We need a runway-launched unmanned aircraft for operators who patrol pipelines and coast, and who fly, maintain and repair their own fleet. An aircraft that waits for a part earns nothing, so whatever wears or gets knocked should come off at the strip with hand tools. Take-off mass is 150 kg and payload up to 30 kg. You may trade fuel for that, but with 20 kg aboard I want ten hours at 120 km/h. At full mass it should stall below 90 km/h. Plan on 3.8 g in the air, 3 g on the main wheels at landing, and weather from -10 to +40 °C. It needs 450 N of static thrust, and brakes that hold it there.

Rigged, it stands in a shelter 5.5 m wide, 4.2 m deep and 1.5 m high. Taken apart, no piece may be longer than 2.7 m. The camera is a 124 mm ball on four M5 screws on a 62 mm circle, and it must see ahead and straight down. Use our own air-cooled flat four, 15 kW at 6,000 rpm. It has four M8 holes 37 mm either side of the crank, two of them 37 mm above it and two 60 mm below, and a propeller flange with six M6 on a 58 mm circle. The supply is 24 V. If the generator dies, the battery has to carry 180 W for three hours. The authority also wants a rescue parachute for the full mass.

We'll build 65 a year. Aim for €60,000 each in material and labour, without engine, camera and electronics. We're a sheet, tube and plastics shop: we do no laminating, and the router that trims formed panels takes 1.5 m.

## Design

**What the brief fixes**

At 150 kg the aircraft weighs 1,472 N. With 27 kg of fuel and 28 kg of payload, the empty aircraft may weigh 95 kg. The load cases are 3.8 g on the wing, 3 g on two main wheels (2.2 kN each), and full thrust against the brakes.

**1. A clear nose puts the propeller behind the pod**

The camera needs the nose, so a tractor propeller is out. An engine on a pylon would need its axis 370 mm above the 1,079 mm deck, and the blade would reach 1.82 m in a 1.5 m shelter. I put the engine behind the pod and carry the tail on two booms beside the propeller. An upright blade then tops out at 1.33 m. Two fins instead of one tall one stay below that.

The propeller is 740 mm across. At 6,000 rpm its tips run at π × 0.74 × 100 = 232 m/s; at 900 mm they would reach 283 m/s, which is loud and wasteful. It clears each boom by at least 690 - 25 - 370 = 295 mm.

**2. A wing that packs**

Span is 4.85 m and chord 560 mm, so the area is 2.7 m². With a lift coefficient of 1.8, flaps down, it stalls at about 22 m/s (80 km/h). A 5.4 m span would cut drag, but the outer panel with its joiner would then fill the whole 2.7 m packing limit, and root bending would rise by a ninth.

A tapered wing would need a different rib at every station. Constant chord lets one plywood rib serve 24 places, which suits the cost aim. The skins are 0.5 mm aluminium, rolled and bonded over ribs and spruce stringers.

**3. One bolt per side holds the wing**

Each side has an inner panel, which carries the boom, and an outer panel. A 45 mm 7075 tube is bonded into the outer spar. It slides through the inner panel into a sleeve in the pod, where one M8 bolt locks both panels.

At 3.8 g the lift is 1.15 N/mm of span. Where the tube leaves the sleeve, the moment is 1.15 × 2,285² / 2 = 3.0 kN m. The tube alone would reach 500 MPa there, about its yield. A core tube bonded inside brings that to 350 MPa. The highest stress is then 368 MPa, where the core ends, without counting the spar round it.

**4. Booms from stock tube**

Each boom is a 50 x 1.5 mm 6061 tube that goes 292 mm into a bored socket. The tailplane (1.24 m x 380 mm) makes about 320 N at 120 km/h and a lift coefficient of 1. That lift acts a quarter of the way back along the chord, so each boom sees 160 N × 1,292 mm / 2,690 mm³ = 77 MPa at the socket's mouth. Two M6 screws hold it at the front end, where it is hardly bent. The aircraft is 3.65 m long.

**5. A pod without laminating**

Riveted aluminium would suit the shop, but it would screen the aerials inside. I use a plywood keel and frames, with PET shells formed over plugs and bonded on. PET also resists spilt petrol. The router can't take the pod's whole side, so each side is jointed on the frame ahead of the tank, 1.33 m from the nose. The cowl and its baffles are PPSU, for the heat. The firewall has a 0.5 mm stainless facing.

**6. Fuel at the balance point**

The tank holds 38 litres. Its middle lies 1,576 mm behind the nose, inside the balance range of 1,540 to 1,585 mm, so burning fuel hardly shifts the trim. The parachute stands just ahead of it. Its bridle ends on the wing's centre sleeve, over the balance point.

**7. One servo for every surface**

Ten equal servos (8 N m rated, 14 N m peak) drive flaps, ailerons, elevator, rudders and nose wheel, all through 32 mm arms at 1:1. Operators stock one spare.
- Elevator: 0.4 × 681 Pa × 1.24 m × 0.13² m² = 5.7 N m.
- Outer flap, fully down at 100 km/h: 0.6 × 473 × 0.89 × 0.13² = 4.3 N m.
- Steering at rest, engine idling, with the balance at its foremost: 0.7 × 260 N × 35 mm trail = 6.4 N m.

The coefficients are my assumptions.

**8. Legs that are their own springs**

Arched 7075 leaves, 15 mm thick, need no dampers or pivots. Sprung struts would add seals to look after. The worst section is the outer bolt row: 2,207 N × 505 mm / 3,825 mm³ = 291 MPa, against about 500 MPa yield.

The nose wheel sits on a sliding strut with 45 mm of travel, a coil spring and a damper. The main brakes give 30 N m each: 2 × 30 / 0.1075 = 558 N.

**Bought parts**

Propeller, camera, servos, tyres, bearings, brakes, fuel pumps, avionics, battery and parachute.

**Making**

- Shells, hatch, cowl, wing tips and fin skins: formed over plugs, which cost little to make for 65 sets a year.
- Frames, plywood and metal ribs, lugs and plates: laser-cut flat.
- Flaps, ailerons, elevator and rudders: sawn from hollow extrusions. The plastic ones are located at one hinge and float at the others.
- Tail fittings, boom fairings and lower fins: printed in PA12, as their hollow shapes would need costly moulds.
- Spars, booms and joiners: sawn from tube, then bored, honed or bent where they fit.

**Assembly**

1. Bond keel, tank bay, frames and longerons; add shells and chin pan, then the deck.
2. Fit main legs, nose gear and equipment.
3. Mount the engine on four rubber mounts with bolts right through them, then cowl and propeller.
4. Fit the camera, slide on the inner panels, then the tail.
5. Push in the outer panels, lock them, and close the hatch.

Wing looms run behind the spar and tail looms inside the booms, with a plug at each joint. Fuel hoses behind the firewall wear fire sleeves.

**Service**

A wing servo comes out with its cover. Hinge rods draw out with an end cap. For flaps, ailerons and elevator the panel must first come off the aircraft, and an aileron's rod needs the outer flap out of its way. Filter and pumps sit on one plate that unscrews from the engine's side. The main legs share one clamp plate and come off with its eight bolts.

**Check against the brief**

Five changes asked for below aren't in the model yet, and all of them hold up its release: lighter panels, wing tips and fins that screw on, a place for payload further aft, hatch screws that break well before their brackets bend, and ballast or a nose brake for wet runways.

- Shelter: met, at 4.85 x 3.65 x 1.33 m in 5.5 x 4.2 x 1.5 m.
- Longest piece: met, at 2.44 m of 2.7 m for the pod with its spinner.
- Empty mass: missed. The pieces add up to about 109 kg against the budget of 95 kg. Full fuel leaves 14 kg for payload, and 30 kg of payload leaves 11 kg of fuel. At least 4 kg must come off for the ten hours, and 14 kg for the budget, first from the pod's PET panels; how thin they may be is to be tested.
- Ten hours with 20 kg: missed by my estimate. At a glide ratio of 10, cruise takes 147 N × 33.3 m/s / 0.7 = 7 kW, or 2.45 kg/h at 350 g/kWh. The 21 kg of fuel left lasts eight and a half hours. Ten hours take 24.5 kg, so the empty aircraft may weigh 105.5 kg at most. That leaves no reserve, and glide ratio and consumption are still to be measured in flight.
- Stall below 90 km/h: 80 km/h estimated, to be tested.
- 3.8 g: the joiners hold, at 368 against 500 MPa. Where they end, the outer spar alone would see 1.15 × 1,391² / 2 / 3,930 mm³ = 283 MPa, which its 7075 bears too. The bonds and plywood saddles are to be tested.
- 3 g landing: the legs hold once, at 291 against 500 MPa; fatigue at their bolt holes is still to be worked out, and the bonded frames need a drop test.
- Static thrust of 450 N: to be tested. The ideal for this disc and power is about 620 N.
- Brakes: met on torque, 558 N against 450 N. The tyres' grip is to be tested, above all with the aircraft nearly empty. Full thrust then leaves about 640 N on the main wheels, which need a friction of 0.7. A wet runway gives less, so ballast or a nose brake must be worked out.
- 24 V supply: met; servos, pumps, brakes, lights and avionics all run on it.
- Battery: met by this sum, to be tested at -10 °C. Such cells give about 80% there, so a 600 Wh pack would last only 480 Wh / 180 W = 2.7 h. The pack under the tray therefore holds 750 Wh: 600 / 180 = 3.3 h in the cold.
- Camera and engine: met; both bolt to their given patterns, and the camera hangs under the nose, in a recess open ahead and below.
- Parachute: fitted, rated for 150 kg, release to be tested; its opening load on the centre sleeve is yet to be calculated. The hatch's nylon screws must give way before its side and rear brackets bend. If nylon holds 60 MPa, a screw takes 8.8 mm² × 60 MPa = 530 N. Pulling square on a 2 mm bracket, that would make 530 N × 17 mm / 10.7 mm³ = 842 MPa. All four are therefore 4 mm thick, which brings it to 530 N × 16 mm / 42.7 mm³ = 199 MPa, just under the steel's yield of about 210 MPa. That is too close: dry nylon can hold 80 MPa, which makes 264 MPa and bends them. Weaker screws or thicker brackets are needed. The brackets are bolted to their frames as well as glued.
- -10 to +40 °C: to be tested. As the shells' nose shrinks with the hatch, at most 0.52 m of PET works against the plywood: 0.52 m × 0.065 mm/(m K) × 30 K = 1.0 mm from 20 to -10 °C, but 1.7 mm at perhaps 70 °C in the sun. Round 7 mm holes would give the hatch's front and rear screws only 1.5 mm of room each way. They stand in lengthwise slots of 9 mm, which give 2.5 mm, and the gap to the deck is 3 mm. But formed PET softens at about 70 °C, so the shells' heat in the sun must be measured, and a hotter-rated sheet chosen if they come near it. Engine cooling at 40 °C is untested too.
- Field repair: missed for wing tips, fins and tank. Legs, wheels, servos, pumps and propeller come off with hand tools. Wing tips and fins are bonded, so a badly knocked one goes to the workshop, and the tank can't be changed without cutting into the bonded frames round it. Tips and fins must be screwed on instead. To be worked out are a fin root that takes the side load without adhesive, as its spigot is only 20 mm deep, and a hold for the tips' screws, as the rib there is 6 mm plywood. May the tank remain a workshop job?
- Shop limits: met; nothing needs laminating, and the longest formed panel is 1.33 m, on a 1.5 m router.
- 65 a year and €60,000: not costed; material and hours must be added up before release. Stock tube, flat-cut parts, one rib, one servo and cheap plugs serve both.

Balance is the other weak spot. I estimate 35% of chord empty and 20 to 25% at take-off mass, against a wanted 25 to 33%: a miss both ways. When it flies light, about 5 kg of payload or ballast belongs in the forward bay. At take-off mass the payload must sit further aft, to get safely past 25%. The tank stands right behind its bay, so a place outside the bay has to be worked out.

design.py (build123d, millimetres) builds the pieces and their assembly, and ends with product, the parts list, where each made piece names the folder of its shop programs. Its other words: bodies: what moves as one, the first standing still; joins: how the copies of a body hold; joints: a tree, each at 0 in the pose drawn; stops: copies that meet at the end of a range; loops: pins that close a linkage; rolls: how it runs on the floor; springs: their two ends; cables: drawn only; order: each copy with the way it comes from, and how far; show: about six seconds of the product at work; along: threaded on before the wire is fixed; carries: the load of its use; yearly: how many are made in a year; spec: the ratings, loads, sizes and flows of such a product; drives: what moves each axis; tools: tool points with their payload; balances: it walks, flies, swims or balances; harnesses: wires and cables with their ends, holds and runs, cut to length. Part 1 of 5:

FILE: design.py
"""Twin-boom pusher unmanned aircraft of the 150 kg class: x to port, y aft from the nose, z up from the runway."""
import math
from collections import defaultdict
from functools import cache

from build123d import *


BOND, SEAM = 0.15, 0.4  # bond line; gap between two covers
CLEAR = {3: 3.4, 4: 4.5, 5: 5.5, 6: 6.6, 8: 9}  # ISO 273 clearance holes
PITCH = {3: 0.5, 4: 0.7, 5: 0.8, 6: 1, 8: 1.25, 12: 1.75, 19: 1, 36: 2}
INSERTS, HEAT_SET = {3: (5, 6), 4: (7, 8), 5: (8, 8)}, (5, 8)  # outside diameter and length of the panel inserts, and of the heat-set M4
THIN_PLY, MID_PLY, THICK_PLY = 6, 8, 12

# Pod. Rows: y, half width, belly, crown, height of the widest line, fullness above it, fullness below it.
POD_ROWS = [(0, 9, 712, 728, 720, 2, 2), (5, 24, 699, 739, 719, 2, 2), (20, 45, 680, 754, 717, 2, 2), (55, 73, 653, 775, 712, 2, 2.1),
            (110, 103, 619, 799, 705, 2, 2.2), (175, 129, 588, 823, 697, 2, 2.35), (250, 152, 563, 848, 688, 2, 2.5),
            (330, 171, 547, 872, 680, 2, 2.7), (450, 193, 536, 907, 671, 2, 2.9), (600, 212, 532, 949, 663, 2, 3),
            (800, 226, 531, 998, 657, 1.95, 3.1), (1000, 231, 531, 1037, 653, 1.9, 3.3), (1200, 232, 531, 1063, 651, 1.9, 3.5),
            (1400, 232, 531, 1077, 650, 1.9, 3.6), (1600, 232, 531, 1079, 652, 1.9, 3.7), (1760, 229, 532, 1072, 659, 1.9, 3.7),
            (1870, 220, 545, 1063, 676, 1.95, 3.6), (1965, 206, 573, 1052, 700, 2, 3.4), (2030, 192, 602, 1044, 728, 2, 3.2)]
COWL_ROWS = [(1935, 211, 562, 1050, 691, 2, 3.45), (1965, 206, 573, 1047, 700, 2, 3.4), (2050, 187, 613, 1037, 742, 2, 3.1), (2140, 157, 675, 1025, 803, 2, 2.8),
             (2230, 115, 765, 1012, 875, 2, 2.4), (2325, 55, 900, 996, 955, 2, 2)]
CHEEK_ROWS = [(1935, 220, 835, 1064, 951, 3, 3), (2050, 225, 808, 1063, 945, 3.2, 3.4), (2140, 222, 802, 1058, 940, 3.4, 3.8),
              (2230, 210, 808, 1050, 935, 3.6, 4), (2325, 180, 826, 1036, 930, 3.6, 4.2)]  # the cheeks' open fronts are the cooling inlets
NOSE_Y, HATCH_END, POD_END, COWL_END = 330, 1330, 1965, 2302
SILL_Z, SILL_W = 792, 22  # seam under the deck
LEDGE_Z = SILL_Z + MID_PLY
HATCH_LINE, HATCH_BENDS = [(-10, 731), (265, 731), (470, 837), (930, 964), (1340, 1012)], [300, 800, 1500]  # y and z along the hatch's edge, and the radii between
HATCH_GAP, HATCH_END_GAP, HATCH_SEAL_H = 1.4, 3, 2
HATCH_FREE_HOLE, HATCH_SLOT_L = 7, 9  # its side screws locate the hatch, and slots give both ends room to grow
SHELL_T, PRINT_T, SHELL_DRAFT = 2.2, 1.5, 2.5
BOW_W, BOW_L, BOW_SCREW_Y = 20, 34, 23  # the block in the tip of the nose
HORN_W, HORN_X, HORN_Z = 40, 96, 955  # the mid frame's horns carry the shells up to the hatch
MID_FRAME_Y, TANK_FRAME_Y, SPAR_FRAME_Y, GEAR_FRAME_Y, FIREWALL_Y = 760, 1324, 1490, 1724, POD_END - THICK_PLY  # front faces
FLOOR_Z, LAP_Z, FLOOR_HALF, FACING_T = 598, 574, 160, 0.5
WING_LOOM, ENGINE_LOOM = (140, 906), (55, 910)  # x and z of the loom ways over the tank
NOSE_WAY, BRAKE_LOOM, AERIAL_WAY = (60, 745), (60, 570), (-208, 650)  # x and z of the ways through the nose frame, under the tank and beside it
SILL_TIES, TIE_RISE = [(195, 990), (198, 1125), (199, 1260)], 8
FLOOR_WAY, TRAY_WAY, BRAKE_WAY = (60, 1035), (-60, 785), (60, 1648)  # x and y of the ways through floor, tray and belly
FIREWALL_WAYS, GROMMET_HOLE = {"Loom grommet": (-110, 810), "Starter grommet": (112, 900)}, 18
GROMMET_BORES = {"Loom grommet": 6, "Starter grommet": 11}
FUEL_WAYS, UNION_D = {"feed": (-118, 635), "return": (-20, 815)}, 12  # steel unions take the petrol through the firewall
WALL_T, UNION_NUT, UNION_HEAD, UNION_STEM, VALVE_L, ELBOW_W = THICK_PLY + FACING_T, 8, 5, 22, 40, 14
BRACKET_T, HATCH_BRACKET_T, BRACKET_W, BRACKET_RISE, BRACKET_LIP, BRACKET_GAP, CLINCH_HOLE = 2, 4, 16, 18, 8, 0.6, 5.4  # the hatch's outlast its nylon screws
UNDER_COVER = SHELL_T + BRACKET_GAP  # how deep a bracket lies under its screw's head: the cover and a squeezed pad
SWITCH_D, SWITCH_DEPTH, SWITCH_TABS = 19, 37, 4.75
SWITCHES = {"Master switch": (1040, 655), "Ignition switch": (1120, 655), "Arming switch": (1200, 655)}  # y and z, flush in the port shell

# Wing. Its own frame starts at the leading edge, on the flat underside.
WING_Y, WING_Z, CHORD, DIHEDRAL = 1400, 893, 560, 3
ROOT_X, MOUNT_X, INNER_END, BREAK_X, OUTER_L = 250, 650, 728, 735, 1510
SKIN_T, SKIN_EDGE, LAND, SHROUD_Y = 0.5, 0.2, 1, 426  # LAND: the flat between two arcs of a skin
WING_ARCS = [(260, 16), (14, 116), (90, 30), (350, 18), (1000, 15.2)]  # radius and angle, from the underside round the nose
SPAR_AT, LOOM_AT, PIN_AT, LOOM_D, RIB_WINDOW = (160, 38), (222, 37), (300, 47), 36, (45, 115, 18, 50, 15)
REAR_SPAR_Y, REAR_SPAR_H = 406, 43.5  # back face and top of the rear spar
JOINER_D, JOINER_T, JOINER_R, JOINER_START, JOINER_OUT = 45, 5.5, 900, 2, 300  # 45 passes the largest drilled hole
CORE_D, CORE_BORE, CORE_L = 33.6, 17.7, 460
SPAR_D, SPAR_T, SLEEVE_D, SLEEVE_T, SLEEVE_HALF, LOCK_X, LOCK_WAY = 50, 2.3, 60, 7.3, 140, 50, 20
LOAD_RIB_T, INNER_SPAR_END, OUTER_SPAR_START, OUTER_SPAR_END = 4, INNER_END + SEAM - BOND, 30, OUTER_L
PIN_D, PIN_T, PIN_START, PIN_END, PIN_SLEEVE_D, PIN_SLEEVE_T, PIN_WAY = 16, 2.5, 150, 752, 32, 8, 20.5
PIN_BORE, PIN_SEAT = 16.4, 98
SADDLE_X, TENON_Z = 100, (905, 955)
INNER_RIBS = [251, 290, 600, MOUNT_X - LOAD_RIB_T, INNER_SPAR_END - LOAD_RIB_T]  # inboard faces
OUTER_RIBS = [0.3, 40, 240, 445, 650, 850, 945, 1200, 1460, OUTER_L - THIN_PLY]
STRINGERS, STRINGER_W, STRINGER_H = range(105, 331, 45), 10, 8  # y of the stringers under the upper skin
FAIRING_ROWS = [(100, -70, 568, -54, 116), (140, -48, 566, -36, 101), (180, -22, 564, -16, 88), (215, -7, 562, -5, 80), (250, 0, 560, 0, 76.7)]  # x, y0, y1, z0, z1
FAIRING_T, FAIRING_R, FAIRING_FADE, FAIRING_EDGE = 2, 3, 400, 8  # the blunt trailing edge leaves room for the forming tool
FAIRING_ROOM, FAIRING_HOLES = ROOT_X - FAIRING_T, [(SPAR_AT, JOINER_D + 1), (LOOM_AT, LOOM_D + 4), (PIN_AT, PIN_WAY)]
TIP_ROWS = [(0, 0, 557, 0, 76.7), (45, 9, 555, 6, 75.5), (90, 42, 549, 19.5, 73.5), (128, 110, 538, 35, 72), (153, 210, 524, 45, 72.5)]
TIP_L, TIP_T, TIP_WALL, TIP_EDGE, TIP_LIGHT_AT, TIP_LIGHT_H = 155, 2, 1.5, 5.5, (310, 64), 30  # the round trailing edge leaves room for the forming tool
PROBE_AT = (1316, 190)

# Flaps, ailerons and elevator share one section: nose radius, chord behind the hinge. The rudders have a slimmer one.
FLAP_SECTION, RUDDER_SECTION, SURFACE_T, INNER_FLAP_T, EDGE_R, CAP_T, SURFACE_WEB = (18, 130), (9, 120), 1.2, 1.8, 1.2, 1.5, 0.4
HINGE_Y, HINGE_Z, FLAP_DOWN, FLAP_MOST = 430, 18, 30, 35
ROD_D, ROD_BORE, LUG_T, LUG_R, LUG_BORE, LUG_TENON, LUG_SLOT, HORN_SLOT, SLOT_BACK = 4, 4.2, 5, 6, 5.5, 16, 5.8, 5.3, 8
FREE_SLOT, ROD_PLAY = 9.4, 4  # room for the plastic surfaces to grow and shrink
LUG_OFFSET = THIN_PLY + BOND + LUG_T / 2  # each lug lies against a rib
TAIL_RIBS = [-621, -576, -196, 180, 560, 615]
# Each surface: its two ends, its hinges and its horn, along the hinge line. Hinges and linkages
SURFACES = {"Inner flap": (254, 646, [x + LUG_OFFSET for x in INNER_RIBS[1:3]], 430),
            "Outer flap": (4, 896, [OUTER_RIBS[k] + LUG_OFFSET for k in (1, 3, 5)], 500),
            "Aileron": (903, 1506, [x + LUG_OFFSET for x in OUTER_RIBS[6:9]], 1100),
            "Elevator": (-619, 619, [x + LUG_OFFSET for x in TAIL_RIBS[1:5]], 480),
            "Rudder": (-400, 120, [-360, -200, -20, 85], 52)}

# Servo and linkage, about the output shaft: x along it, y toward the hinge, z away from the cover.
SERVO_X, SERVO_Y, SERVO_HALF = (6, 52), (-70, 14), 13
SERVO_HOLES = [(x, y) for x in (14, 44) for y in (-60, 6)]
COVER_X, COVER_Y, COVER_T = (-14, 56), (-100, 48), 1.5
COVER_HOLES = [(x, y) for x in (-7, 49) for y in (-92, 40)]
BAY_X, BAY_Y, SERVO_FRAME_T = (-8, 53.5), (-84, 32), 4
ARM_R, HORN_RAKE, LINK_L, BALL_W, BALL_D, EYE_L, LINK_ROD_L = 32, 10, 90, 9, 7.9, 21, 60

# Booms and tail. The tail's frame starts at the tailplane's leading edge.
BOOM_X, BOOM_D, BOOM_T, BOOM_SLOPE, BOOM_START, BOOM_END = 690, 50, 1.5, 2.5, -1490, 140
SOCKET_R, SOCKET_L, SOCKET_BORE, BOOM_SCREWS, BOOM_PLUG = 27.5, 292, 50.3, (22, 38), (34, 46)  # bore and length of the plug
YOKES, YOKE_T, YOKE_BORE, YOKE_R, YOKE_TENON = (270, 390), 5, 55.4, 31.5, (10, 34)  # y of the yokes that carry the socket
PLUG_BAY, PLUG_FRAME, PLUG_SCREWS = (24, 192), (33.5, 184, 258), [(BOOM_X + x, 222) for x in (-29, 29)]  # half widths and y of the way to the tail plug
TAIL_Y, TAIL_Z, TAIL_HALF = 3150, 839, 622
TAIL_ARCS = [(150, 18), (10.5, 144), (150, 18)]
TAIL_TUBE_Y, TAIL_LOOM_Y, TAIL_SPAR_Y, TAIL_SKIN_END, ELEVATOR_Y, RUDDER_Y = 45, 76, 226, 234, 250, 380
TAIL_TUBE_D, TAIL_TUBE_T, TAIL_TUBE_HALF, TAIL_BOLT_X, TAIL_PAD, TAIL_TENON = 20, 2, 672, 642, 18, 16
FIN_FOOT, FIN_T, FIN_SPIGOT, FIN_LAP, FIN_KNEE, FIN_BACK, LOWER_FIN_Z = 33, 1.5, 20, 10, 340, 369, -36
FIN_SPAR = [(200, 56), (300, 385)]  # y and z of its ends
VENTRAL_ROWS = [(-139, 255, 4, 60), (-109, 125, 14.5, 60), (-29, 56, 14.5, 60), (FIN_FOOT, 73, 14.5, 60)]  # z, leading edge, half thickness, length of the nose
FIN_ROWS = [VENTRAL_ROWS[-1], (392, 245, 7.5, 31), (405, 268, 4, 17)]

# Landing gear
TYRE, NOSE_TYRE = (215, 70, 27), (200, 60, 23)  # diameter, width, radius of the shoulders
RIM_D, RIM_W, FLANGE_D, FLANGE_T = 101.6, 48, 120, 4  # bead seat of the 4 inch rim
AXLE_Z, NOSE_AXLE_Z, AXLE_D, NOSE_AXLE_THREAD = TYRE[0] / 2, NOSE_TYRE[0] / 2, 15, 13
BEARING_D, BEARING_W, BEARING_PITCH, BEARING_BALL, HUB_FACE = 32, 9, 23.5, 4.8, 14  # 6002-2RS bearings
RIM_BOLT_R, HUB_HOLE_R, HUB_HOLE_D, RIM_BOLTS, RIM_THREAD = 42, 32, 25, 5, 13
BRAKE_D, BRAKE_BORE, ARMATURE_T, BRAKE_SPRING_T, BRAKE_GAP = 100, 56, 4, 0.5, 0.3
ARMATURE_BACK = -RIM_W / 2 - FLANGE_T - BRAKE_SPRING_T
TRACK, MAIN_Y, STRUT_Y, TRAIL = 1210, 1730, 295, 35
LEG_T, LEG_R, LEG_X, LEG_Z, LEG_START, LEG_END, LEG_EDGE = 15, 335, 549, 521, 2, 85, 0.5
LEG_W, LEG_FOOT_W, LEG_TAPER = 120, 50, 60  # the front edge tapers from the clamp to so many degrees round the arch
LEG_SWEEP = (LEG_W - LEG_FOOT_W) / 2
LEG_BOLTS, SPACER_D, HARDPOINT_Z, GEAR_PLATE = [(x, y) for x in (35, 100) for y in (-30, 30)], 18, 548, (240, 90, 12)
HARDPOINT_L, BEARER_X, BEARER_Z, BEARER_W, BEARER_H = 280, LEG_BOLTS[-1][0], HARDPOINT_Z + GEAR_PLATE[2], 25, 22
LEG_FACE, BRAKE_PIN = LEG_X + LEG_T / 2 - TRACK / 2, 26  # the leg's outer face, from the wheel's middle
LEG_FOOT_HOLES, STUB_COLLAR = [(AXLE_D + 0.5, AXLE_Z), (6.2, AXLE_Z + BRAKE_PIN)], (LEG_FACE + 4, -RIM_W / 2)
SEAT_Z, SEAT_W, SEAT_T, SEAT_BORE, SEAT_BOLT_X, SEAT_THREAD, BACKING_T = (585, 650), 70, 24, 39, 27, 14, 10
STEER_Z, STEER_TOP, STEER_D, STEER_NECK, STEER_BORE = 394, 692, 40, 34.95, 26
STRUT_WAYS, KEY_WAY = [(STRUT_Y, 46), (STRUT_Y + 22, 20)], 10  # y and diameter of the ways for leg and lamp lead; the way to the tiller's set screw
STRUT_D, STRUT_T, STRUT_TOP, STRUT_BUSH, UPPER_BUSH_Z, STRUT_PIN_Z, STRUT_PIN_BORE, STROKE = 25, 4, 632, (28, 20), 610, 450, 5.97, 45
STRUT_CHROME = 0.02  # hard chrome brings the ground strut up to its size
DAMPER_D, DAMPER_L, DAMPER_ROD, DAMPER_PIN_L = 15, 165, 6, 32  # inside the strut
TILLER_T, TILLER_R, TILLER_BORE, TILLER_THREAD = 15.8, 26, 35, 7
FORK_Z, FORK_ARCH_Z, FORK_SHOULDER_Z, FORK_KNEE_Z, FORK_PIN_Z = 245, 207, 205, 195, 226
FORK_T, FORK_HALF, FORK_TOP_HALF, FORK_W, FORK_R, FORK_EYE_R, FORK_BORE = 5.5, 32.5, 22, 48, 24, 15, STRUT_D + 0.03
COUNTERSINK = 13.44  # for the head of an ISO 10642 M6
SPRING_D, SPRING_WIRE, SPRING_COILS, SPRING_FREE, LAMP_Z = 42, 6.5, 11, 155, 409

# Engine and propeller. The engine's frame starts on the crank axis, at its mounting face.
CRANK_Z, RUBBER_D, RUBBER_H, ENGINE_PLATE_T = 960, 40, 30, 8
RUBBER_SPIGOT, RUBBER_SLEEVE, REBOUND_D, REBOUND_H, MOUNT_PLATE_D, MOUNT_PLATE_T = 18, 12, 26, 10, 34, 6
ENGINE_Y = POD_END + FACING_T + RUBBER_H + ENGINE_PLATE_T
RUBBERS, ENGINE_BOLTS = [(62, 48), (75, -90)], [(37, 37), (37, -60)]
CYLINDER_PITCH, BANK_Y, PORT_X, HEAD_HALF, HEAD_FIN_HALF, ROCKER_X = 90, {1: 107, -1: 125}, 135, 40, 41, 180
THROTTLE_AT, FLANGE_Y = (228, 56), 325
BAFFLE_T, BAFFLE_R, BAFFLE_GAP, BAFFLE_SHELF_X, BAFFLE_WALL_X = 3, 10, 6, 145, 62  # the gap lets the engine move on its mounts
THROTTLE_WAY = (108, CRANK_Z + 50)  # x and z of the corner of the port baffle's notch for the throttle lead
CAN_D, CAN_L, CAN_Z, PIPE_D, PIPE_T, HEADER_L, TAILPIPE_L, PORT_BOLT_Y, PORT_FLANGE_T = 50, 150, -96, 20, 1, 35, 105, 22, 3
SHIELD_R, SHIELD_ARC = 29, 275
PROP_D, PROP_PITCH, PROP_LEAN, PROP_HUB_D, PROP_HUB_T, PROP_BOLT_R, PROP_PLATE_T, SPINNER_L = 740, 460, 40, 84, 30, 29, 6, 80
BLADE_ROWS = [(30, 34, 20), (75, 46, 16), (130, 62, 11), (200, 66, 8), (270, 58, 6), (330, 42, 4), (PROP_D / 2, 18, 2)]  # radius, chord, thickness

# Fuel: 38 litres under the wing spar
TANK_HALF, TANK_Y, TANK_Z, TANK_R, TANK_T, LINER_T, LINER_W = 165, (1346, 1806), (598, 878), 45, 3.5, 4, 6
TANK_PAD, TANK_PAD_T = (-45, 45, 650, 790, 10), 10  # foam at both ends leaves the tank room to swell
FILLER_Y, FILLER_D, FILLER_BORE, FILLER_H, TANK_PORTS = 1418, 40, 36, 202, {"feed": (-110, 654), "return": (-35, 820)}
HOSE_D, BARB_D, BARB_L = 8, 5, 14  # every hose tail suits a hose of 4 bore
FITTING_D, FITTING_HOLE, FITTING_ENDS, FILLER_HOLE, SEAL_LIP, PICKUP_D = 12, 16, (-10 - BARB_L, 7 + BARB_L), 46, 2, 14
SENDER_AT, FILLER_WAY = (-68, 654), 50
PICKUP_AT = (TANK_PORTS["feed"][0], 1690, TANK_Z[0] + TANK_T + PICKUP_D / 2)
FILTER_Z, PUMP_Z, PUMP_HALF, PUMP_RISE, PUMP_BOLT_X = FUEL_WAYS["feed"][1], (700, 765), 40, 24, 28
PUMP_PLATE, PUMP_PLATE_T, PUMP_PLATE_LAP = (156, 200), 1.5, 21
PUMP_Y = POD_END + FACING_T + PUMP_PLATE_T

# Equipment. Boxes: x, y, then width, length, height.
TRAY_Z, TRAY_Y, TRAY_HALF, POST_D, POST_THREAD = 726, (400, 1010), 116, 12, 12
POSTS = [(107, y) for y in (420, 710, 990)]
BATTERY, STRAP_Y, STRAP_W, STRAP_T, STRAP_BOLT_X = (0, 565, 150, 230, 94), (500, 630), 25, 1.5, 92
STRAP_HALF, STRAP_END, CHOCK = BATTERY[2] / 2 + 0.5, STRAP_BOLT_X + 10, (120, 25)
AUTOPILOT, DATA_LINK, TRANSPONDER, GNSS = (0, 690, 120, 70, 34), (65, 540, 70, 100, 26), (-65, 540, 60, 90, 24), (0, 1357, 50, 50, 16)
GNSS_Z, GNSS_WINDOW, AERIAL = 1020, (32, 24), (22, 130, 6)
ALTIMETER, PARACHUTE, MAIN_RELAY = (90, 850, 60, 80, 22), (0, 1180, 130, 240, 350), (40, 752, 80, 60, 22)
PAYLOAD_Y = 1200  # the middle of the side stations
BRIDLE_EYE, BRIDLE_D, BRIDLE_X = (1570, 1050), 6, 35  # y and z: the parachute carries the aircraft over its centre of gravity
BRIDLE_LUG_T, SPOOL_D, SPOOL_L = 4, 18, 14
BOARD_Y, BOARD_W, BOARD_L, BOARD_T, BOARD_RISE = 890, 180, 120, 1.6, 6
BOARD_HOLES = [(x, y) for x in (-85, 0, 85) for y in (-55, 55)] + [(-85, 0), (85, 0)]

# Camera turret
TURRET_Y, TURRET_Z, TURRET_R, TURRET_HALF, TURRET_NECK_R = 84, 588, 62, 35, 43
TURRET_BASE_D, TURRET_BASE_H, TURRET_BOLT_R, TURRET_THREAD, TURRET_WAY, TURRET_PLATE_T = 82, 20, 31, 13, 32, 3
BROW_Z, BROW_SLOPE, CHIN_Y, CHIN_R, CHIN_DRAFT = 686, 13, 150, 12, 5  # the recess: its roof under the nose's tip, and its back wall
WELL_D, WELL_Z, PAN_TOP, PAN_END, PAN_R = 94, 684, 690, 175, 5  # the pan that closes it, with a well for the turret

WING = Pos(0, WING_Y, WING_Z)
OUTER = WING * Pos(BREAK_X, 0, 0) * Rot(0, -DIHEDRAL, 0)
TAIL = Pos(0, TAIL_Y, TAIL_Z)
FIN = TAIL * Pos(BOOM_X, 0, 0)
BOOM = FIN * Rot(-BOOM_SLOPE, 0, 0)
X, Y, Z = Vector(1, 0, 0), Vector(0, 1, 0), Vector(0, 0, 1)
ENGINE = Pos(0, ENGINE_Y, CRANK_Z)
STEER_SERVO = Plane((-math.sqrt(LINK_L ** 2 - (NOSE_Y - SERVO_HALF - STRUT_Y) ** 2), NOSE_Y - SERVO_HALF, STEER_TOP + BALL_W + LUG_T / 2), x_dir=Z, z_dir=-Y).location
FOOT = (Align.CENTER, Align.CENTER, Align.MIN)
CUT, KEEP = Mode.SUBTRACT, Mode.INTERSECT


# ---------------------------------------------------------------- Shared features

def sin(degrees):
    return math.sin(math.radians(degrees))


def cos(degrees):
    return math.cos(math.radians(degrees))


def tan(degrees):
    return math.tan(math.radians(degrees))


def station(y):
    """The plane across the aircraft at y. Its sketch axes are x and z, and it faces forward."""
    return Plane.XZ.offset(-y)


def facing(at, way):
    """A place whose z axis points the given way."""
    return Plane(origin=at, z_dir=way).location


def block(x0, x1, y0, y1, z0, z1):
    return Solid.make_box(abs(x1 - x0), abs(y1 - y0), abs(z1 - z0), Plane((min(x0, x1), min(y0, y1), min(z0, z1))))


def rod(d, at, way, length):
    return Solid.make_cylinder(d / 2, length, Plane(origin=at, z_dir=way))


def tapped(d, at, way, depth):
    """A blind tapped hole, with the tap drill three pitches deeper."""
    return rod(d, at, way, depth) + rod(d - PITCH[d], at, way, depth + 3 * PITCH[d])


def window(u0, u1, v0, v1, r=0):
    with BuildSketch() as sketch:
        with Locations(((u0 + u1) / 2, (v0 + v1) / 2)):
            RectangleRounded(abs(u1 - u0), abs(v1 - v0), r) if r else Rectangle(abs(u1 - u0), abs(v1 - v0))
    return sketch.sketch


def both(points):
    """The points and their twins on the other side."""
    return [(side * p[0], *p[1:]) for p in points for side in (1, -1)]


def holes(points, d):
    """Round holes in the sketch that is being drawn."""
    with Locations(*points):
        Circle(d / 2, mode=CUT)


def ring_of(radius, count, start=0):
    return [(radius * cos(start + 360 * k / count), radius * sin(start + 360 * k / count)) for k in range(count)]


def span(section, x0, x1):
    """A section in y and z, drawn along the span."""
    with BuildPart() as piece:
        with BuildSketch(Plane.YZ.offset(x0)):
            add(section)
        extrude(amount=x1 - x0, dir=X)
    return piece.part


def turned(profile):
    """A piece of revolution about z from its (radius, z) corners."""
    with BuildPart() as piece:
        with BuildSketch(Plane.XZ):
            Polygon(*profile, align=None)
        revolve(axis=Axis.Z)
    return piece.part


def tube(d, wall, length, cross_holes=()):
    """A length of tube along z; cross holes (z, diameter) run along y."""
    with BuildPart() as piece:
        with BuildSketch():
            Circle(d / 2)
            Circle(d / 2 - wall, mode=CUT)
        extrude(amount=length)
        for z, hole in cross_holes:
            add(rod(hole, (0, -d, z), Y, 2 * d), mode=CUT)
    return piece.part


def other_hand(part):
    with BuildPart() as piece:
        add(part)
        mirror(about=Plane.YZ, mode=Mode.REPLACE)
    return piece.part


# ---------------------------------------------------------------- Outer forms

def girth(row, count=40):
    """Points round one section of the pod, from the starboard side over the top."""
    y, half, belly, crown, mid, above, below = row
    points = []
    for k in range(count):
        c, s = -cos(360 * k / count), sin(360 * k / count)
        high, n = (crown - mid, above) if s >= 0 else (mid - belly, below)
        r = (abs(c) ** n + abs(s) ** n) ** (-1 / n)
        lean = abs(half * r * c) * tan(SHELL_DRAFT) * min(n - 2, 1) if n > 2 else 0  # flat bellies and crowns have draft from the middle
        points.append(Vector(half * r * c, y, mid + (high - lean) * r * s))
    return points


def hull(rows, inset=0.0, planar=True):
    """A smooth solid through the rows, or the room that lies one wall inside it. A dome's room isn't planar: its sections move aft."""
    rings, sections = [girth(row) for row in rows], []
    for i, ring in enumerate(rings):
        ahead, behind, points = rings[max(i - 1, 0)], rings[min(i + 1, len(rings) - 1)], []
        normals = [(ring[(k + 1) % len(ring)] - ring[k - 1]).cross(behind[k] - ahead[k]).normalized() for k in range(len(ring))]
        aft = 0 if planar else -inset * sum(normal.Y for normal in normals) / len(ring)
        for point, normal in zip(ring, normals):
            level = Vector(normal.X, 0, normal.Z)
            points.append(point + Y * aft - level * ((inset + aft * normal.Y) / level.length ** 2))
        sections.append(Wire([Edge.make_spline(points, periodic=True, parameters=list(range(len(points) + 1)))]))
    return Solid.make_loft(sections)


@cache
def pod(inset=0.0):
    return hull(POD_ROWS, inset, planar=False)


def on_skin(body, start, way):
    """Where a line from inside leaves the body: the point and the outward normal."""
    hits = body.find_intersection_points(Axis(start, way))
    point, normal = max(hits, key=lambda hit: (hit[0] - Vector(start)).dot(Vector(way)))
    return point, normal if normal.dot(Vector(way)) > 0 else -normal


def skin_arcs(arcs, inset):
    """Start, middle and end of each arc of a skin, with the leading edge at 0 and the underside at 0."""
    at, heading, out, front = Vector(0, 0), 0, [], 0
    for radius, angle in arcs:
        centre = at + Vector(sin(heading), cos(heading)) * radius
        out.append([centre - Vector(sin(h), cos(h)) * (radius - inset) for h in (heading, heading + angle / 2, heading + angle)])
        if heading <= 90 < heading + angle:
            front = centre.X - radius
        heading += angle
        at = centre - Vector(sin(heading), cos(heading)) * radius + Vector(-cos(heading), sin(heading)) * LAND
    return [[p - Vector(front, 0) for p in arc] for arc in out]


def aerofoil(arcs, inset, end, drop=0.0):
    """The section inside a skin, from its nose back to the given station."""
    curves = [[p - Vector(0, drop) for p in arc] for arc in skin_arcs(arcs, inset)]
    first, last, heading = curves[0][0], curves[-1][2], sum(angle for _, angle in arcs)
    beyond = last + Vector(-cos(heading), sin(heading)) * (max(end - last.X, 0) / -cos(heading) + 2)
    with BuildSketch() as section:
        with BuildLine():
            for arc in curves:
                ThreePointArc(*arc)
            for before, after in zip(curves, curves[1:]):
                Line(before[2], after[0])
            Polyline(last, beyond, (beyond.X, first.Y), first)
        make_face()
        add(window(end, end + CHORD, -100, 100), mode=CUT)
    return section.sketch


TAIL_T = skin_arcs(TAIL_ARCS, 0)[-1][2].Y
WING_T = skin_arcs(WING_ARCS, 0)[-1][0].Y


def wing_section(inset=0.0, end=CHORD):
    return aerofoil(WING_ARCS, inset, end)


def tail_section(inset=0.0, end=TAIL_SPAR_Y):
    return aerofoil(TAIL_ARCS, inset, end, TAIL_T / 2)


def wing_points(edge):
    """Points round the wing's section from underneath, with a trailing edge that thick."""
    arcs = [Edge.make_three_point_arc(*arc) for arc in skin_arcs(WING_ARCS, 0)]
    points = [Vector(y, 0) for y in (CHORD, 480, 400, 300, 200, 130, 95)]
    nose, thirds = (90 - WING_ARCS[0][1]) / WING_ARCS[1][1], (0, 1 / 3, 2 / 3)
    points += [arc @ t for arc, ts in zip(arcs, (thirds, (0, nose / 2, nose, (1 + nose) / 2), thirds, thirds, (0, 0.25, 0.5, 0.75))) for t in ts]
    return points + [arcs[-1] @ 1, Vector(480, 22 + edge / 2), Vector(CHORD, edge)]


def stretched(point, row):
    x, y0, y1, z0, z1 = row
    return Vector(x, y0 + point.X * (y1 - y0) / CHORD, z0 + point.Y * (z1 - z0) / WING_T)


def wing_curve(points, ring):
    """The curve through a ring that was made from those points."""
    steps = [0.0]
    for a, b in zip(points, points[1:]):
        steps.append(steps[-1] + (b - a).length)
    return Edge.make_spline(ring, parameters=steps)


def wing_loft(points, rings, trailing_edges):
    """A smooth solid along x through such rings, each closed by its trailing edge."""
    curves, cuts = [wing_curve(points, ring) for ring in rings], [0, 5, len(points) - 7, -1]  # underside, nose, upper side
    return Solid.make_loft([Wire([*[curve.trim(ring[a], ring[b]) for a, b in zip(cuts, cuts[1:])], edge]) for curve, ring, edge in zip(curves, rings, trailing_edges)])


NOSE_RISE = (min(wing_points(0), key=lambda p: p.X).Y - TIP_EDGE / 2) / CHORD  # slope of the chord line


def tip_row(t):
    """A row of the wing tip; between two listed ones it lies on the smooth curve through them all."""
    rows = range(len(TIP_ROWS))
    shares = [math.prod((t - k) / (i - k) for k in rows if k != i) for i in rows]
    return [sum(share * size for share, size in zip(shares, column)) for column in zip(*TIP_ROWS)]


TIP_STEPS = [k / 2 for k in range(2 * len(TIP_ROWS) - 1)]


def tip_chord(row, y):
    """The point at y on that row's chord line."""
    return Vector(row[0], y, row[3] + TIP_EDGE / 2 + (CHORD - y) * NOSE_RISE)


def tip_outline(t):
    """Points round a section of the wing tip. The sections thin out, but for their trailing edge."""
    points, row = wing_points(TIP_EDGE), tip_row(t)
    (y0, y1), thin = row[1:3], (row[4] - row[3]) / WING_T
    heights = [p.Y - tip_chord(TIP_ROWS[0], p.X).Z for p in points]
    return [tip_chord(row, y0 + p.X * (y1 - y0) / CHORD) + Z * (high * thin + math.copysign((1 - thin) * TIP_EDGE / 2, high) * (p.X / CHORD) ** 2)
            for p, high in zip(points, heights)]


def tip_rings(wall):
    """Sections of the wing tip, or of the room that lies one wall inside it, and their round trailing edges."""
    rings, trailing_edges = [], []
    for t in TIP_STEPS:
        ring, inside = tip_outline(t), []
        for at, before, after, outboard in zip(ring, ring[:1] + ring, ring[1:] + ring[-1:], tip_outline(t + 0.01)):
            inward, along = (after - before).cross(outboard - at).normalized(), (outboard - at) / (outboard - at).X
            inside.append(at + (inward - along * inward.X) * wall)
        bulge = Y * (TIP_EDGE / 2 * abs(inward.Z) - wall) * along.length
        rings.append(inside)
        trailing_edges.append(Edge.make_bezier(inside[-1], inside[-1] + bulge, inside[0] + bulge, inside[0]))
    return rings, trailing_edges


@cache
def tip_loft(wall=0.0):
    return wing_loft(wing_points(TIP_EDGE), *tip_rings(wall))


def tip_half(up):
    """What lies over the wing tip's chord lines, or under them."""
    with BuildPart() as half:
        with BuildSketch(station(-10)):
            with BuildLine():
                rows = [tip_row(t) for t in (-0.25, *TIP_STEPS, TIP_STEPS[-1] + 0.25)]
                seam = Spline(*[(row[0], tip_chord(row, -10).Z + up * BOND / 2) for row in rows])
                Polyline(seam @ 1, seam @ 1 + Y * up * 150, seam @ 0 + Y * up * 150, seam @ 0)
            make_face()
        extrude(amount=CHORD + 20, dir=(Y - Z * NOSE_RISE).normalized())
    return half.part


def fairing_loft(inset=0.0):
    """The root fairing, or the room inside it. Its swell fades out toward a level trailing edge."""
    points, rings = wing_points(FAIRING_EDGE), []
    for row in FAIRING_ROWS:
        ring = [stretched(p, row) - Z * row[3] * max(0, 1 - (CHORD - p.X) / FAIRING_FADE) ** 1.5 for p in points]
        inward = [(Z - Y) * 0.97, *[(after - before).cross(X).normalized() for before, after in zip(ring, ring[2:])], -Z * 0.8 - Y]
        rings.append([p + way * inset for p, way in zip(ring, inward)])
    return wing_loft(points, rings, [Edge.make_line(ring[-1], ring[0]) for ring in rings])


def teardrop(nose, chord, edge):
    """A round nose about the origin that runs straight to a round trailing edge."""
    tail = chord - edge
    lean = math.degrees(math.asin((nose - edge) / tail))
    u, v = sin(lean), cos(lean)
    with BuildSketch() as section:
        with BuildLine():
            ThreePointArc((nose * u, nose * v), (-nose, 0), (nose * u, -nose * v))
            Line((nose * u, -nose * v), (tail + edge * u, -edge * v))
            ThreePointArc((tail + edge * u, -edge * v), (chord, 0), (tail + edge * u, edge * v))
            Line((tail + edge * u, edge * v), (nose * u, nose * v))
        make_face()
    return section.sketch


def fin_loft(rows, inset=0.0, lead=3):
    """A fin through its rows: a rounded nose, flat sides and a narrow back ahead of the rudder."""
    with BuildPart() as fin:
        for z, front, half, nose in rows:
            front += 4 * inset * (z < LOWER_FIN_Z)  # the strongly swept end keeps its wall
            back, side, heel, tip = FIN_BACK - 2 * inset, half - inset, 0.5 * half + 1.5 - inset, front + lead * inset - nose / 3
            with BuildSketch(Plane.XY.offset(z)):
                with BuildLine():
                    Bezier((side, front + nose), (side, tip), (-side, tip), (-side, front + nose))
                    Polyline((-side, front + nose), (-side, FIN_KNEE), (-heel, back - 0.3), (0, back), (heel, back - 0.3), (side, FIN_KNEE), (side, front + nose))
                make_face()
        loft(ruled=True)
    return fin.part


def fin_room(inset):
    """What lies so far inside a fin's skins."""
    return Pos(0, 0, -inset) * fin_loft(FIN_ROWS, inset, lead=1)


def hatch_side(drop=0.0):
    """What lies over the hatch's edge, seen from the side."""
    with BuildSketch() as side:
        with BuildLine():
            edge = FilletPolyline(*[(y, z - drop) for y, z in HATCH_LINE], radius=HATCH_BENDS)
            Polyline(edge @ 1, ((edge @ 1).X, 1200), ((edge @ 0).X, 1200), edge @ 0)
        make_face()
    return side.sketch


def chin_side(grow=0.0):
    """The recess under the nose, seen from the side. Its sloping roof leaves an arched brow in the round nose."""
    roof = lambda y: (y, BROW_Z + grow / cos(BROW_SLOPE) - y * tan(BROW_SLOPE))
    y, z = roof(CHIN_Y + grow)
    with BuildSketch() as side:
        Polygon((-10, z - 100), (y + 100 * tan(CHIN_DRAFT), z - 100), (y, z), roof(-10), align=None)
        fillet(side.vertices().sort_by_distance((y, z, 0))[0], CHIN_R + grow)
    return side.sketch


@cache
def pan_form(inset=0.0):
    """The inside of the nose, less the recess and the turret's well."""
    recess, r, top = span(chin_side(inset), -200, 200), WELL_D / 2 + inset, WELL_Z + inset
    well = Pos(0, TURRET_Y, top) * turned([(0, 0), (r, 0), (r + 40 * tan(CHIN_DRAFT), -40), (0, -40)])
    with BuildPart() as form:
        add(pod(SHELL_T + BOND + inset) & block(-200, 200, -10, PAN_END + 40, 500, PAN_TOP + 5))
        for cutter, radius in ((recess, PAN_R - inset), (well.fillet(PAN_R - SHELL_T + inset, well.edges().group_by(Axis.Z)[-1]), PAN_R - inset)):
            before = form.part
            add(cutter, mode=CUT)
            fillet([edge for edge in form.edges() if max(cutter.distance_to(edge @ 0.5), before.shell().distance_to(edge @ 0.5)) < 0.01], radius)
    return form.part


@cache
def cowl_lofts(inset=0.0):
    return hull(COWL_ROWS, inset), hull(CHEEK_ROWS, inset)


def section_on(body, plane):
    cut = body & Face.make_rect(6000, 6000, plane)
    face = plane.to_local_coords(cut.faces()[0])
    return face if face.normal_at().Z > 0 else -face


def pod_section(plane):
    """What a frame on that plane can fill of the pod."""
    return section_on(pod(SHELL_T + BOND), plane)


def frame_outline(y):
    with BuildSketch() as outline:
        add(pod_section(station(y)))
        add(window(0, 300, 0, 1200), mode=KEEP)
        mirror(about=Plane.YZ)
    return outline.sketch


# ---------------------------------------------------------------- Pod

# Screws through covers: the cover, a point inside on the frame that carries the bracket, that frame's normal, the way out, the length of the foot.
COVER_SCREWS = {"Hatch side bracket": ("hatch", (0, MID_FRAME_Y + THICK_PLY, 938), Y, X, 21),
                "Hatch rear bracket": ("hatch", (0, TANK_FRAME_Y, 1030), -Y, X, 36),
                "Cowl top bracket": ("cheek", (28, POD_END + FACING_T, 950), Y, Z, 42),
                "Cowl cheek bracket": ("cheek", (0, POD_END + FACING_T, 935), Y, X, 105),
                "Cowl side bracket": ("cowl", (0, POD_END + FACING_T, 690), Y, X, 36)}


@cache
def cover_screw(bracket):
    """Where a cover's screw bears, and the way it faces."""
    cover, start, normal, way, _ = COVER_SCREWS[bracket]
    body = {"hatch": pod, "cowl": lambda: cowl_lofts()[0], "cheek": lambda: cowl_lofts()[1]}[cover]()
    return on_skin(body, Vector(start) + normal * BRACKET_RISE, way)


def cover_holes(*covers, sides=(1, -1)):
    """Point, outward way and diameter of each screw hole in those covers."""
    spots = [(*cover_screw(name), HATCH_FREE_HOLE if name == "Hatch rear bracket" else CLEAR[4]) for name, entry in COVER_SCREWS.items() if entry[0] in covers]
    return [(across(at, side), across(way, side), d) for at, way, d in spots for side in (sides if at.X > 1 else (1,))]


def across(vector, side):
    return Vector(side * vector.X, vector.Y, vector.Z)


def bracket_form(name):
    """A bracket's place (its corner, with the foot along -x), the lean of its tab."""
    _, start, normal, _, _ = COVER_SCREWS[name]
    at, way = cover_screw(name)
    under = at - way * UNDER_COVER
    lean = round(math.degrees(math.asin(way.dot(normal))), 1)
    out = (way - normal * way.dot(normal)).normalized()
    reach = round((under - Vector(start)).dot(normal) / cos(lean), 1)
    corner = under - (normal - out * tan(lean)) * (under - Vector(start)).dot(normal)
    return Plane(corner, x_dir=out, z_dir=normal).location, lean, reach


def bracket_t(name):
    return HATCH_BRACKET_T if name.startswith("Hatch") else BRACKET_T


def bracket_nuts(name):
    """Where a bracket's clinch nuts seat, and the way they face: one on the tab, and one on the foot."""
    (_, lean, reach), t = bracket_form(name), bracket_t(name)
    inward = Vector(-cos(lean), 0, -sin(lean))
    tab = (Vector(-sin(lean), 0, cos(lean)) * reach + inward * t, inward)
    return [tab, (Vector(BRACKET_LIP - COVER_SCREWS[name][4], 0, t), Z)]


def bracket(name):
    """A stainless angle whose tab lies against the cover, bent round its own thickness."""
    (_, lean, reach), t = bracket_form(name), bracket_t(name)
    foot, up, inward = COVER_SCREWS[name][4], Vector(-sin(lean), cos(lean)), Vector(-cos(lean), -sin(lean))
    tip, heel = up * (reach + BRACKET_LIP), Vector(-t * tan(45 + lean / 2), t)
    with BuildPart() as piece:
        with BuildSketch(Plane.XZ) as side:
            Polygon((-foot, 0), (0, 0), tip, tip + inward * t, heel, (-foot, t), align=None)
            fillet(side.vertices().sort_by_distance(heel)[0], t)
            fillet(side.vertices().sort_by_distance((0, 0, 0))[0], 2 * t)
        extrude(amount=BRACKET_W / 2, both=True)
        add([rod(CLINCH_HOLE, at, -way, t) for at, way in bracket_nuts(name)], mode=CUT)
    return piece.part


def make_hatch_side_bracket():
    return bracket("Hatch side bracket")


def make_hatch_rear_bracket():
    return bracket("Hatch rear bracket")


def make_cowl_top_bracket():
    return bracket("Cowl top bracket")


def make_cowl_cheek_bracket():
    return bracket("Cowl cheek bracket")


def make_cowl_side_bracket():
    return bracket("Cowl side bracket")


def pierced(spots):
    """Cutters for holes through a curved wall."""
    return [rod(d, at - way * (d / 2 + 6), way, d + 12) for at, way, d in spots]


def slotted(spots):
    """Cutters for slots that run along the hatch."""
    cutters = []
    for at, way, d in spots:
        with BuildPart() as slot:
            with BuildSketch(Plane(at - way * (d / 2 + 6), x_dir=(Y - way * way.Y).normalized(), z_dir=way)):
                SlotOverall(HATCH_SLOT_L, d)
            extrude(amount=d + 12)
        cutters.append(slot.part)
    return cutters


def shell_holes(switch):
    spots = [(on_skin(pod(), (0, y, FLOOR_Z), -Z)[0], -Z, d) for y, d in STRUT_WAYS[::-1]]
    return spots + [(*on_skin(pod(), (0, *at), X), SWITCH_D + 0.5) for at in SWITCHES.values() if switch]


def pod_shell(switch):
    """One side of the pod, in one piece from the tip of the nose to the tank frame."""
    with BuildPart() as shell:
        with BuildSketch(Plane.YZ.offset(BOND)):
            add(window(-10, HATCH_END - SEAM, 500, 1100))
            add([hatch_side(HATCH_GAP), chin_side()], mode=CUT)
        extrude(amount=300)
        add(pod(), mode=KEEP)
        add(pod(SHELL_T), mode=CUT)
        add(pierced(shell_holes(switch)), mode=CUT)
    return shell.part


def make_port_shell():
    return pod_shell(switch=True)


def make_starboard_shell():
    return other_hand(pod_shell(switch=False))


def rear_shell_holes():
    spots = [(on_skin(pod(), (x, MAIN_Y + y, FLOOR_Z), -Z)[0], -Z, SPACER_D + 2) for x, y in LEG_BOLTS]
    return spots + [(on_skin(pod(), (*BRAKE_WAY, FLOOR_Z), -Z)[0], -Z, 12)]  # brake lead and drain


def make_port_rear_shell():
    """The router that trims the front shell can't take the whole side, so there is a joint on the tank frame"""
    with BuildPart() as shell:
        add(pod() & block(BOND, 300, HATCH_END, POD_END, 0, SILL_Z - BOND))
        add(pod(SHELL_T), mode=CUT)
        add(pierced(rear_shell_holes()), mode=CUT)
    return shell.part


def make_starboard_rear_shell():
    return other_hand(make_port_rear_shell())


@cache
def bow_screw():
    return on_skin(pod(), (0, BOW_SCREW_Y, PAN_TOP + 20), Z)


def hatch_holes():
    """Its screws, and a notch in the rear edge for the parachute's bridle."""
    return cover_holes("hatch") + [(*bow_screw(), HATCH_FREE_HOLE), (*on_skin(pod(), (BRIDLE_X, TANK_FRAME_Y - 1.5, WING_Z), Z), 14)]


def hatch_room(drop=0.0):
    return span(hatch_side(drop) - window(HATCH_END - HATCH_END_GAP, POD_END, 0, 1300), -300, 300)


def make_hatch():
    """A canopy from the tip of the nose to the wing. Its edge runs level round the nose, and then turns up along the pod's shoulders."""
    with BuildPart() as hatch:
        add(pod() & hatch_room())
        add(pod(SHELL_T), mode=CUT)
        for cutters, free in ((pierced, False), (slotted, True)):
            add(cutters([spot for spot in hatch_holes() if (spot[2] == HATCH_FREE_HOLE) == free]), mode=CUT)
    return hatch.part


def make_hatch_seal():
    """On the shells' rim, at its free height."""
    with BuildPart() as seal:
        add(pod() & (hatch_room(HATCH_GAP) - hatch_room(HATCH_GAP - HATCH_SEAL_H)))
        add(pod(SHELL_T), mode=CUT)
    return seal.part


def deck_holes():
    """Ways for the joiners, looms and pin sleeve, for the two locking bolts, the filler and the bridle."""
    sides = [(SPAR_AT, JOINER_D + 4), (LOOM_AT, LOOM_D + 4), (PIN_AT, PIN_SLEEVE_D + 1)]
    spots = [(on_skin(pod(), (0, WING_Y + y, WING_Z + z), X * side)[0], X * side, d) for (y, z), d in sides for side in (1, -1)]
    locks = [(*on_skin(pod(), at, Z), LOCK_WAY) for at in both([(LOCK_X, WING_Y + SPAR_AT[0], WING_Z)])]
    return spots + locks + [(on_skin(pod(), (0, y, WING_Z), Z)[0], Z, d) for y, d in ((FILLER_Y, FILLER_WAY), (BRIDLE_EYE[0], 2 * BRIDLE_D))]


def make_deck():
    with BuildPart() as deck:
        add(pod() & block(-300, 300, HATCH_END, POD_END, SILL_Z + BOND, 1200))
        add(pod(SHELL_T), mode=CUT)
        add(pierced(deck_holes()), mode=CUT)
    return deck.part


def make_port_cowl():
    half = block(BOND, 300, POD_END + FACING_T + SEAM, COWL_END, 0, 1200)
    with BuildPart() as cowl:
        for body in cowl_lofts():
            add(body & half)
        for room in cowl_lofts(SHELL_T):
            add(room, mode=CUT)
        add(pierced(cover_holes("cowl", "cheek", sides=(1,))), mode=CUT)
    return cowl.part


def make_starboard_cowl():
    return other_hand(make_port_cowl())


def baffle_form(side):
    """The baffle for that bank of cylinders, drawn to port: its shelf in x and y, its back wall in x and z, and the x of its bend's two ends."""
    room, inboard = cowl_lofts(SHELL_T + BOND)[1], ROCKER_X + BAFFLE_GAP
    front, back = (ENGINE_Y + y + way * (HEAD_FIN_HALF + BAFFLE_GAP) for y, way in zip(cylinder_stations(side), (-1, 1)))
    with BuildSketch() as shelf:
        add(section_on(room, Plane.XY.offset(CRANK_Z - BAFFLE_R)))
        add(window(BAFFLE_SHELF_X, 300, POD_END + FACING_T + SEAM, back - BAFFLE_R), mode=KEEP)
        add(window(0, inboard, front, COWL_END, BAFFLE_R), mode=CUT)
    with BuildSketch() as wall:
        add(section_on(room, station(back + BAFFLE_T)))
        add(window(BAFFLE_WALL_X, 300, CRANK_Z, 1200), mode=KEEP)
        if side > 0:
            add(window(0, *THROTTLE_WAY, 1200, BAFFLE_R), mode=CUT)
    return shelf.face(), wall.face(), (inboard, wall.edges().sort_by(Axis.Y)[0].bounding_box().max.X)


def baffle(side):
    """Bonded into a cheek, it closes the way round the cylinders, so that the inlet's air goes down through their fins."""
    shelf, wall, ends = baffle_form(side)
    knee = shelf.bounding_box().max.Y
    with BuildPart() as piece:
        with BuildSketch(Plane.XY.offset(CRANK_Z - BAFFLE_R)):
            add(shelf)
        extrude(amount=BAFFLE_T, dir=-Z)
        with BuildSketch(station(knee)):
            add(window(*ends, CRANK_Z - BAFFLE_R - BAFFLE_T, CRANK_Z - BAFFLE_R))
        revolve(axis=Axis((0, knee, CRANK_Z), X), revolution_arc=90)
        with BuildSketch(station(knee + BAFFLE_R)):
            add(wall)
        extrude(amount=BAFFLE_T, dir=Y)
    return piece.part


def make_port_baffle():
    return baffle(1)


def make_starboard_baffle():
    return other_hand(baffle(-1))


TURRET_BOLTS = ring_of(TURRET_BOLT_R, 4, 45)


def pan_holes():
    return [(Vector(x, TURRET_Y + y, WELL_Z), -Z, CLEAR[5]) for x, y in TURRET_BOLTS] + [(Vector(0, TURRET_Y, WELL_Z), -Z, TURRET_WAY)]


def make_chin_pan():
    """Bonded into both shells. It closes the recess and carries the turret, and its dark sheet throws no glare into the cameras."""
    with BuildPart() as pan:
        add(pan_form() & block(-200, 200, -10, PAN_END, 500, PAN_TOP))
        add(pan_form(SHELL_T), mode=CUT)
        add(pierced(pan_holes()), mode=CUT)
    return pan.part


def make_bow_block():
    """Joins the shells in the tip of the nose, and takes the hatch's front screw."""
    at, way = bow_screw()
    with BuildPart() as bow:
        add(pod(SHELL_T + BOND) & block(-BOW_W / 2, BOW_W / 2, 0, BOW_L, PAN_TOP + 1, SILL_Z))
        add(span(window(BOW_L / 2, 2 * BOW_L, PAN_TOP + 6, at.Z - 18, 12), -BOW_W, BOW_W), mode=CUT)
        add(rod(HEAT_SET[0] - 0.2, at, -way, SHELL_T + HEAT_SET[1] + 2), mode=CUT)
    return bow.part


def keel_lap():
    return window(-THICK_PLY / 2 - BOND, THICK_PLY / 2 + BOND, 500, LAP_Z)


@cache
def sill_plan(z):
    """A strip along the port side, from the nose frame to the firewall."""
    with BuildSketch() as plan:
        add(pod_section(Plane.XY.offset(z)))
        add(window(50, 300, NOSE_Y, POD_END), mode=KEEP)
        add(Pos(-SILL_W, 0) * pod_section(Plane.XY.offset(LEDGE_Z)), mode=CUT)
    return plan.sketch


def sill_notches(y):
    """The longerons are let into the frame that stands there."""
    inner = round((sill_plan(LEDGE_Z) & window(0, 300, y, y + THICK_PLY)).bounding_box().min.X - BOND, 1)
    return [window(side * inner, side * 300, SILL_Z - MID_PLY - BOND, LEDGE_Z + BOND) for side in (1, -1)]


def tank_outline(grow):
    return window(-TANK_HALF - grow, TANK_HALF + grow, TANK_Z[0] - grow, TANK_Z[1] + grow, TANK_R + grow)


def make_nose_frame():
    with BuildPart() as frame:
        with BuildSketch(station(NOSE_Y)):
            add(frame_outline(NOSE_Y))
            add(sill_notches(NOSE_Y), mode=CUT)
            holes(both([(SEAT_BOLT_X, z + SEAT_T / 2) for z in SEAT_Z]), CLEAR[6])
            holes([((at := (STEER_SERVO * Pos(x, y)).position).X, at.Z) for x, y in SERVO_HOLES], CLEAR[4])
            holes([NOSE_WAY, (105, 650), (-105, 640)], 50)
            holes([(0, TILLER_Z)], KEY_WAY)
        extrude(amount=THICK_PLY, dir=Y)
    return frame.part

def make_mid_frame():
    between_horns = Pos(HORN_W, 0) * frame_outline(MID_FRAME_Y) & Pos(-HORN_W, 0) * frame_outline(MID_FRAME_Y)
    with BuildPart() as frame:
        with BuildSketch(station(MID_FRAME_Y)):
            add(frame_outline(MID_FRAME_Y))
            add(window(-FLOOR_HALF - 15, FLOOR_HALF + 15, FLOOR_Z - MID_PLY, 1200, 12) & (between_horns + window(-300, 300, 500, TRAY_Z - 30)), mode=CUT)
            add([window(-HORN_X, HORN_X, LEDGE_Z, 1200), window(-300, 300, HORN_Z, 1200)], mode=CUT)
            add([keel_lap(), *sill_notches(MID_FRAME_Y)], mode=CUT)
            holes(both(bracket_feet("Hatch side")), CLEAR[4])
        extrude(amount=THICK_PLY, dir=Y)
    return frame.part


def make_tank_frame():
    with BuildPart() as frame:
        with BuildSketch(station(TANK_FRAME_Y)):
            add(frame_outline(TANK_FRAME_Y))
            add([keel_lap(), *sill_notches(TANK_FRAME_Y)], mode=CUT)
            for side in (1, -1):
                add(window(side * 45, side * 165, 615, 865, 30), mode=CUT)
            holes(both([WING_LOOM, ENGINE_LOOM]), 28)
            add(window(-GNSS_WINDOW[0], GNSS_WINDOW[0], GNSS_Z - THIN_PLY, GNSS_Z + GNSS_WINDOW[1]), mode=CUT)
            holes([*both([BRAKE_LOOM]), AERIAL_WAY], 16)
            holes(both(bracket_feet("Hatch rear")), CLEAR[4])
        extrude(amount=THICK_PLY, dir=Y)
    return frame.part


def make_antenna_shelf():
    with BuildPart() as shelf:
        with BuildSketch(Plane.XY.offset(GNSS_Z - THIN_PLY)):
            add(window(BOND - GNSS_WINDOW[0], GNSS_WINDOW[0] - BOND, TANK_FRAME_Y, GNSS[1] + GNSS[3] / 2))
        extrude(amount=THIN_PLY)
    return shelf.part


def ring_frame(y, outline_y, notch=None):
    """A main frame: it cradles the tank and takes the wing saddles' tenons and the gear bearers."""
    with BuildPart() as frame:
        with BuildSketch(station(y)):
            add(frame_outline(outline_y))
            add([keel_lap(), *sill_notches(y)], mode=CUT)
            add(tank_outline(LINER_T), mode=CUT)
            for x in (SADDLE_X, -SADDLE_X):
                add(window(x - THICK_PLY / 2 - BOND, x + THICK_PLY / 2 + BOND, TENON_Z[0] - BOND, TENON_Z[1] + BOND), mode=CUT)
            with Locations(*both([(BEARER_X, BEARER_Z + BEARER_H / 2)])):
                Rectangle(BEARER_W + 2 * BOND, BEARER_H + 2 * BOND, mode=CUT)
            holes(both([WING_LOOM, ENGINE_LOOM]), 26)
            holes([(0, 1000)], 80)
            holes([AERIAL_WAY], 16)
            add(notch, mode=CUT) if notch else holes(both([BRAKE_LOOM]), 16)
        extrude(amount=THICK_PLY, dir=Y)
    return frame.part


def make_spar_frame():
    return ring_frame(SPAR_FRAME_Y, SPAR_FRAME_Y + THICK_PLY / 2)


def make_gear_frame():
    half = HARDPOINT_L / 2 + BOND
    return ring_frame(GEAR_FRAME_Y, GEAR_FRAME_Y + THICK_PLY, window(-half, half, 500, BEARER_Z))


def bracket_feet(kind):
    """x and z of the screws that hold the port brackets of that kind."""
    feet = [(bracket_form(name)[0] * Pos(BRACKET_LIP - entry[4], 0)).position for name, entry in COVER_SCREWS.items() if name.startswith(kind)]
    return [(at.X, at.Z) for at in feet]


PUMP_SCREWS = both([(PUMP_BOLT_X, z) for z in (FILTER_Z, *PUMP_Z)])
PUMP_PLATE_SCREWS = both([(PUMP_PLATE[0] / 2 - 9, PUMP_Z[0] + k * (PUMP_PLATE[1] / 2 - 9)) for k in (-1, 1)])


def firewall_plate(y, thickness, plate_hole, notches=()):
    with BuildPart() as plate:
        with BuildSketch(station(y)):
            add(frame_outline(POD_END))
            holes(both([(x, CRANK_Z + z) for x, z in RUBBERS]), CLEAR[8])
            holes(both(bracket_feet("Cowl")), CLEAR[4])
            holes(PUMP_PLATE_SCREWS, plate_hole)
            with Locations((0, PUMP_Z[0])):  # hand hole
                RectangleRounded(*[size - 2 * PUMP_PLATE_LAP for size in PUMP_PLATE], 20, mode=CUT)
            holes(FIREWALL_WAYS.values(), GROMMET_HOLE)
            holes(FUEL_WAYS.values(), UNION_D + 0.5)
            for notch in notches:
                add(notch, mode=CUT)
        extrude(amount=thickness, dir=Y)
    return plate.part


def make_firewall():
    return firewall_plate(FIREWALL_Y, THICK_PLY, INSERTS[4][0] + 0.2, sill_notches(FIREWALL_Y))


def make_firewall_facing():
    return firewall_plate(POD_END, FACING_T, CLEAR[4])


def make_pump_plate():
    with BuildPart() as plate:
        with BuildSketch(station(PUMP_Y)):
            with Locations((0, PUMP_Z[0])):
                RectangleRounded(*PUMP_PLATE, 9)
            holes(PUMP_SCREWS + PUMP_PLATE_SCREWS, CLEAR[4])
        extrude(amount=PUMP_PLATE_T, dir=-Y)
    return plate.part


def make_keel():
    """Both shells are bonded to it along the belly seam; its raised end carries the tank's rear stop."""
    with BuildPart() as keel:
        with BuildSketch(Plane.YZ):
            add(pod_section(Plane.YZ.offset(THICK_PLY / 2)))
            front, top, stop = NOSE_Y + THICK_PLY, FLOOR_Z - MID_PLY, TANK_Y[1] + TANK_PAD_T + MID_PLY
            Polygon((front, 500), (FIREWALL_Y, 500), (FIREWALL_Y, 620), (stop + 40, 740), (stop, 740), (stop, top), (front, top), align=None, mode=KEEP)
            for y in (MID_FRAME_Y, TANK_FRAME_Y, SPAR_FRAME_Y, GEAR_FRAME_Y):
                add(window(y - BOND, y + THICK_PLY + BOND, LAP_Z, FLOOR_Z), mode=CUT)
            add(window(MAIN_Y - GEAR_PLATE[1] / 2 - BOND, MAIN_Y + GEAR_PLATE[1] / 2 + BOND, 500, BEARER_Z), mode=CUT)
        extrude(amount=THICK_PLY / 2, both=True)
    return keel.part


def make_sill():
    """The lower layer of a longeron. The shell is bonded to it."""
    with BuildPart() as sill:
        extrude(sill_plan(SILL_Z), amount=MID_PLY / 2, both=True)
    return sill.part


def make_ledge():
    """The upper layer of a longeron. The deck is bonded to it."""
    with BuildPart() as ledge:
        extrude(sill_plan(LEDGE_Z), amount=MID_PLY / 2, both=True)
    return ledge.part


def box_holes(box, inset=8):
    x, y, w, l, _ = box
    return [(x + i * (w / 2 - inset), y + k * (l / 2 - inset)) for i in (-1, 1) for k in (-1, 1)]


STRAP_BOLTS = both([(STRAP_BOLT_X, y) for y in STRAP_Y])
PARACHUTE_BOLTS = both([(PARACHUTE[2] / 2 + 16, PARACHUTE[1] + y) for y in (-90, 90)])
# Payload stations, M5: one under the tray for up to 8 kg, and one each side of the parachute for the rest
PAYLOAD_BOLTS = [(x, y) for x in (-95, 35) for y in (800, 960)] + both([(x, PAYLOAD_Y + y) for x in (104, 144) for y in (-50, 50)])
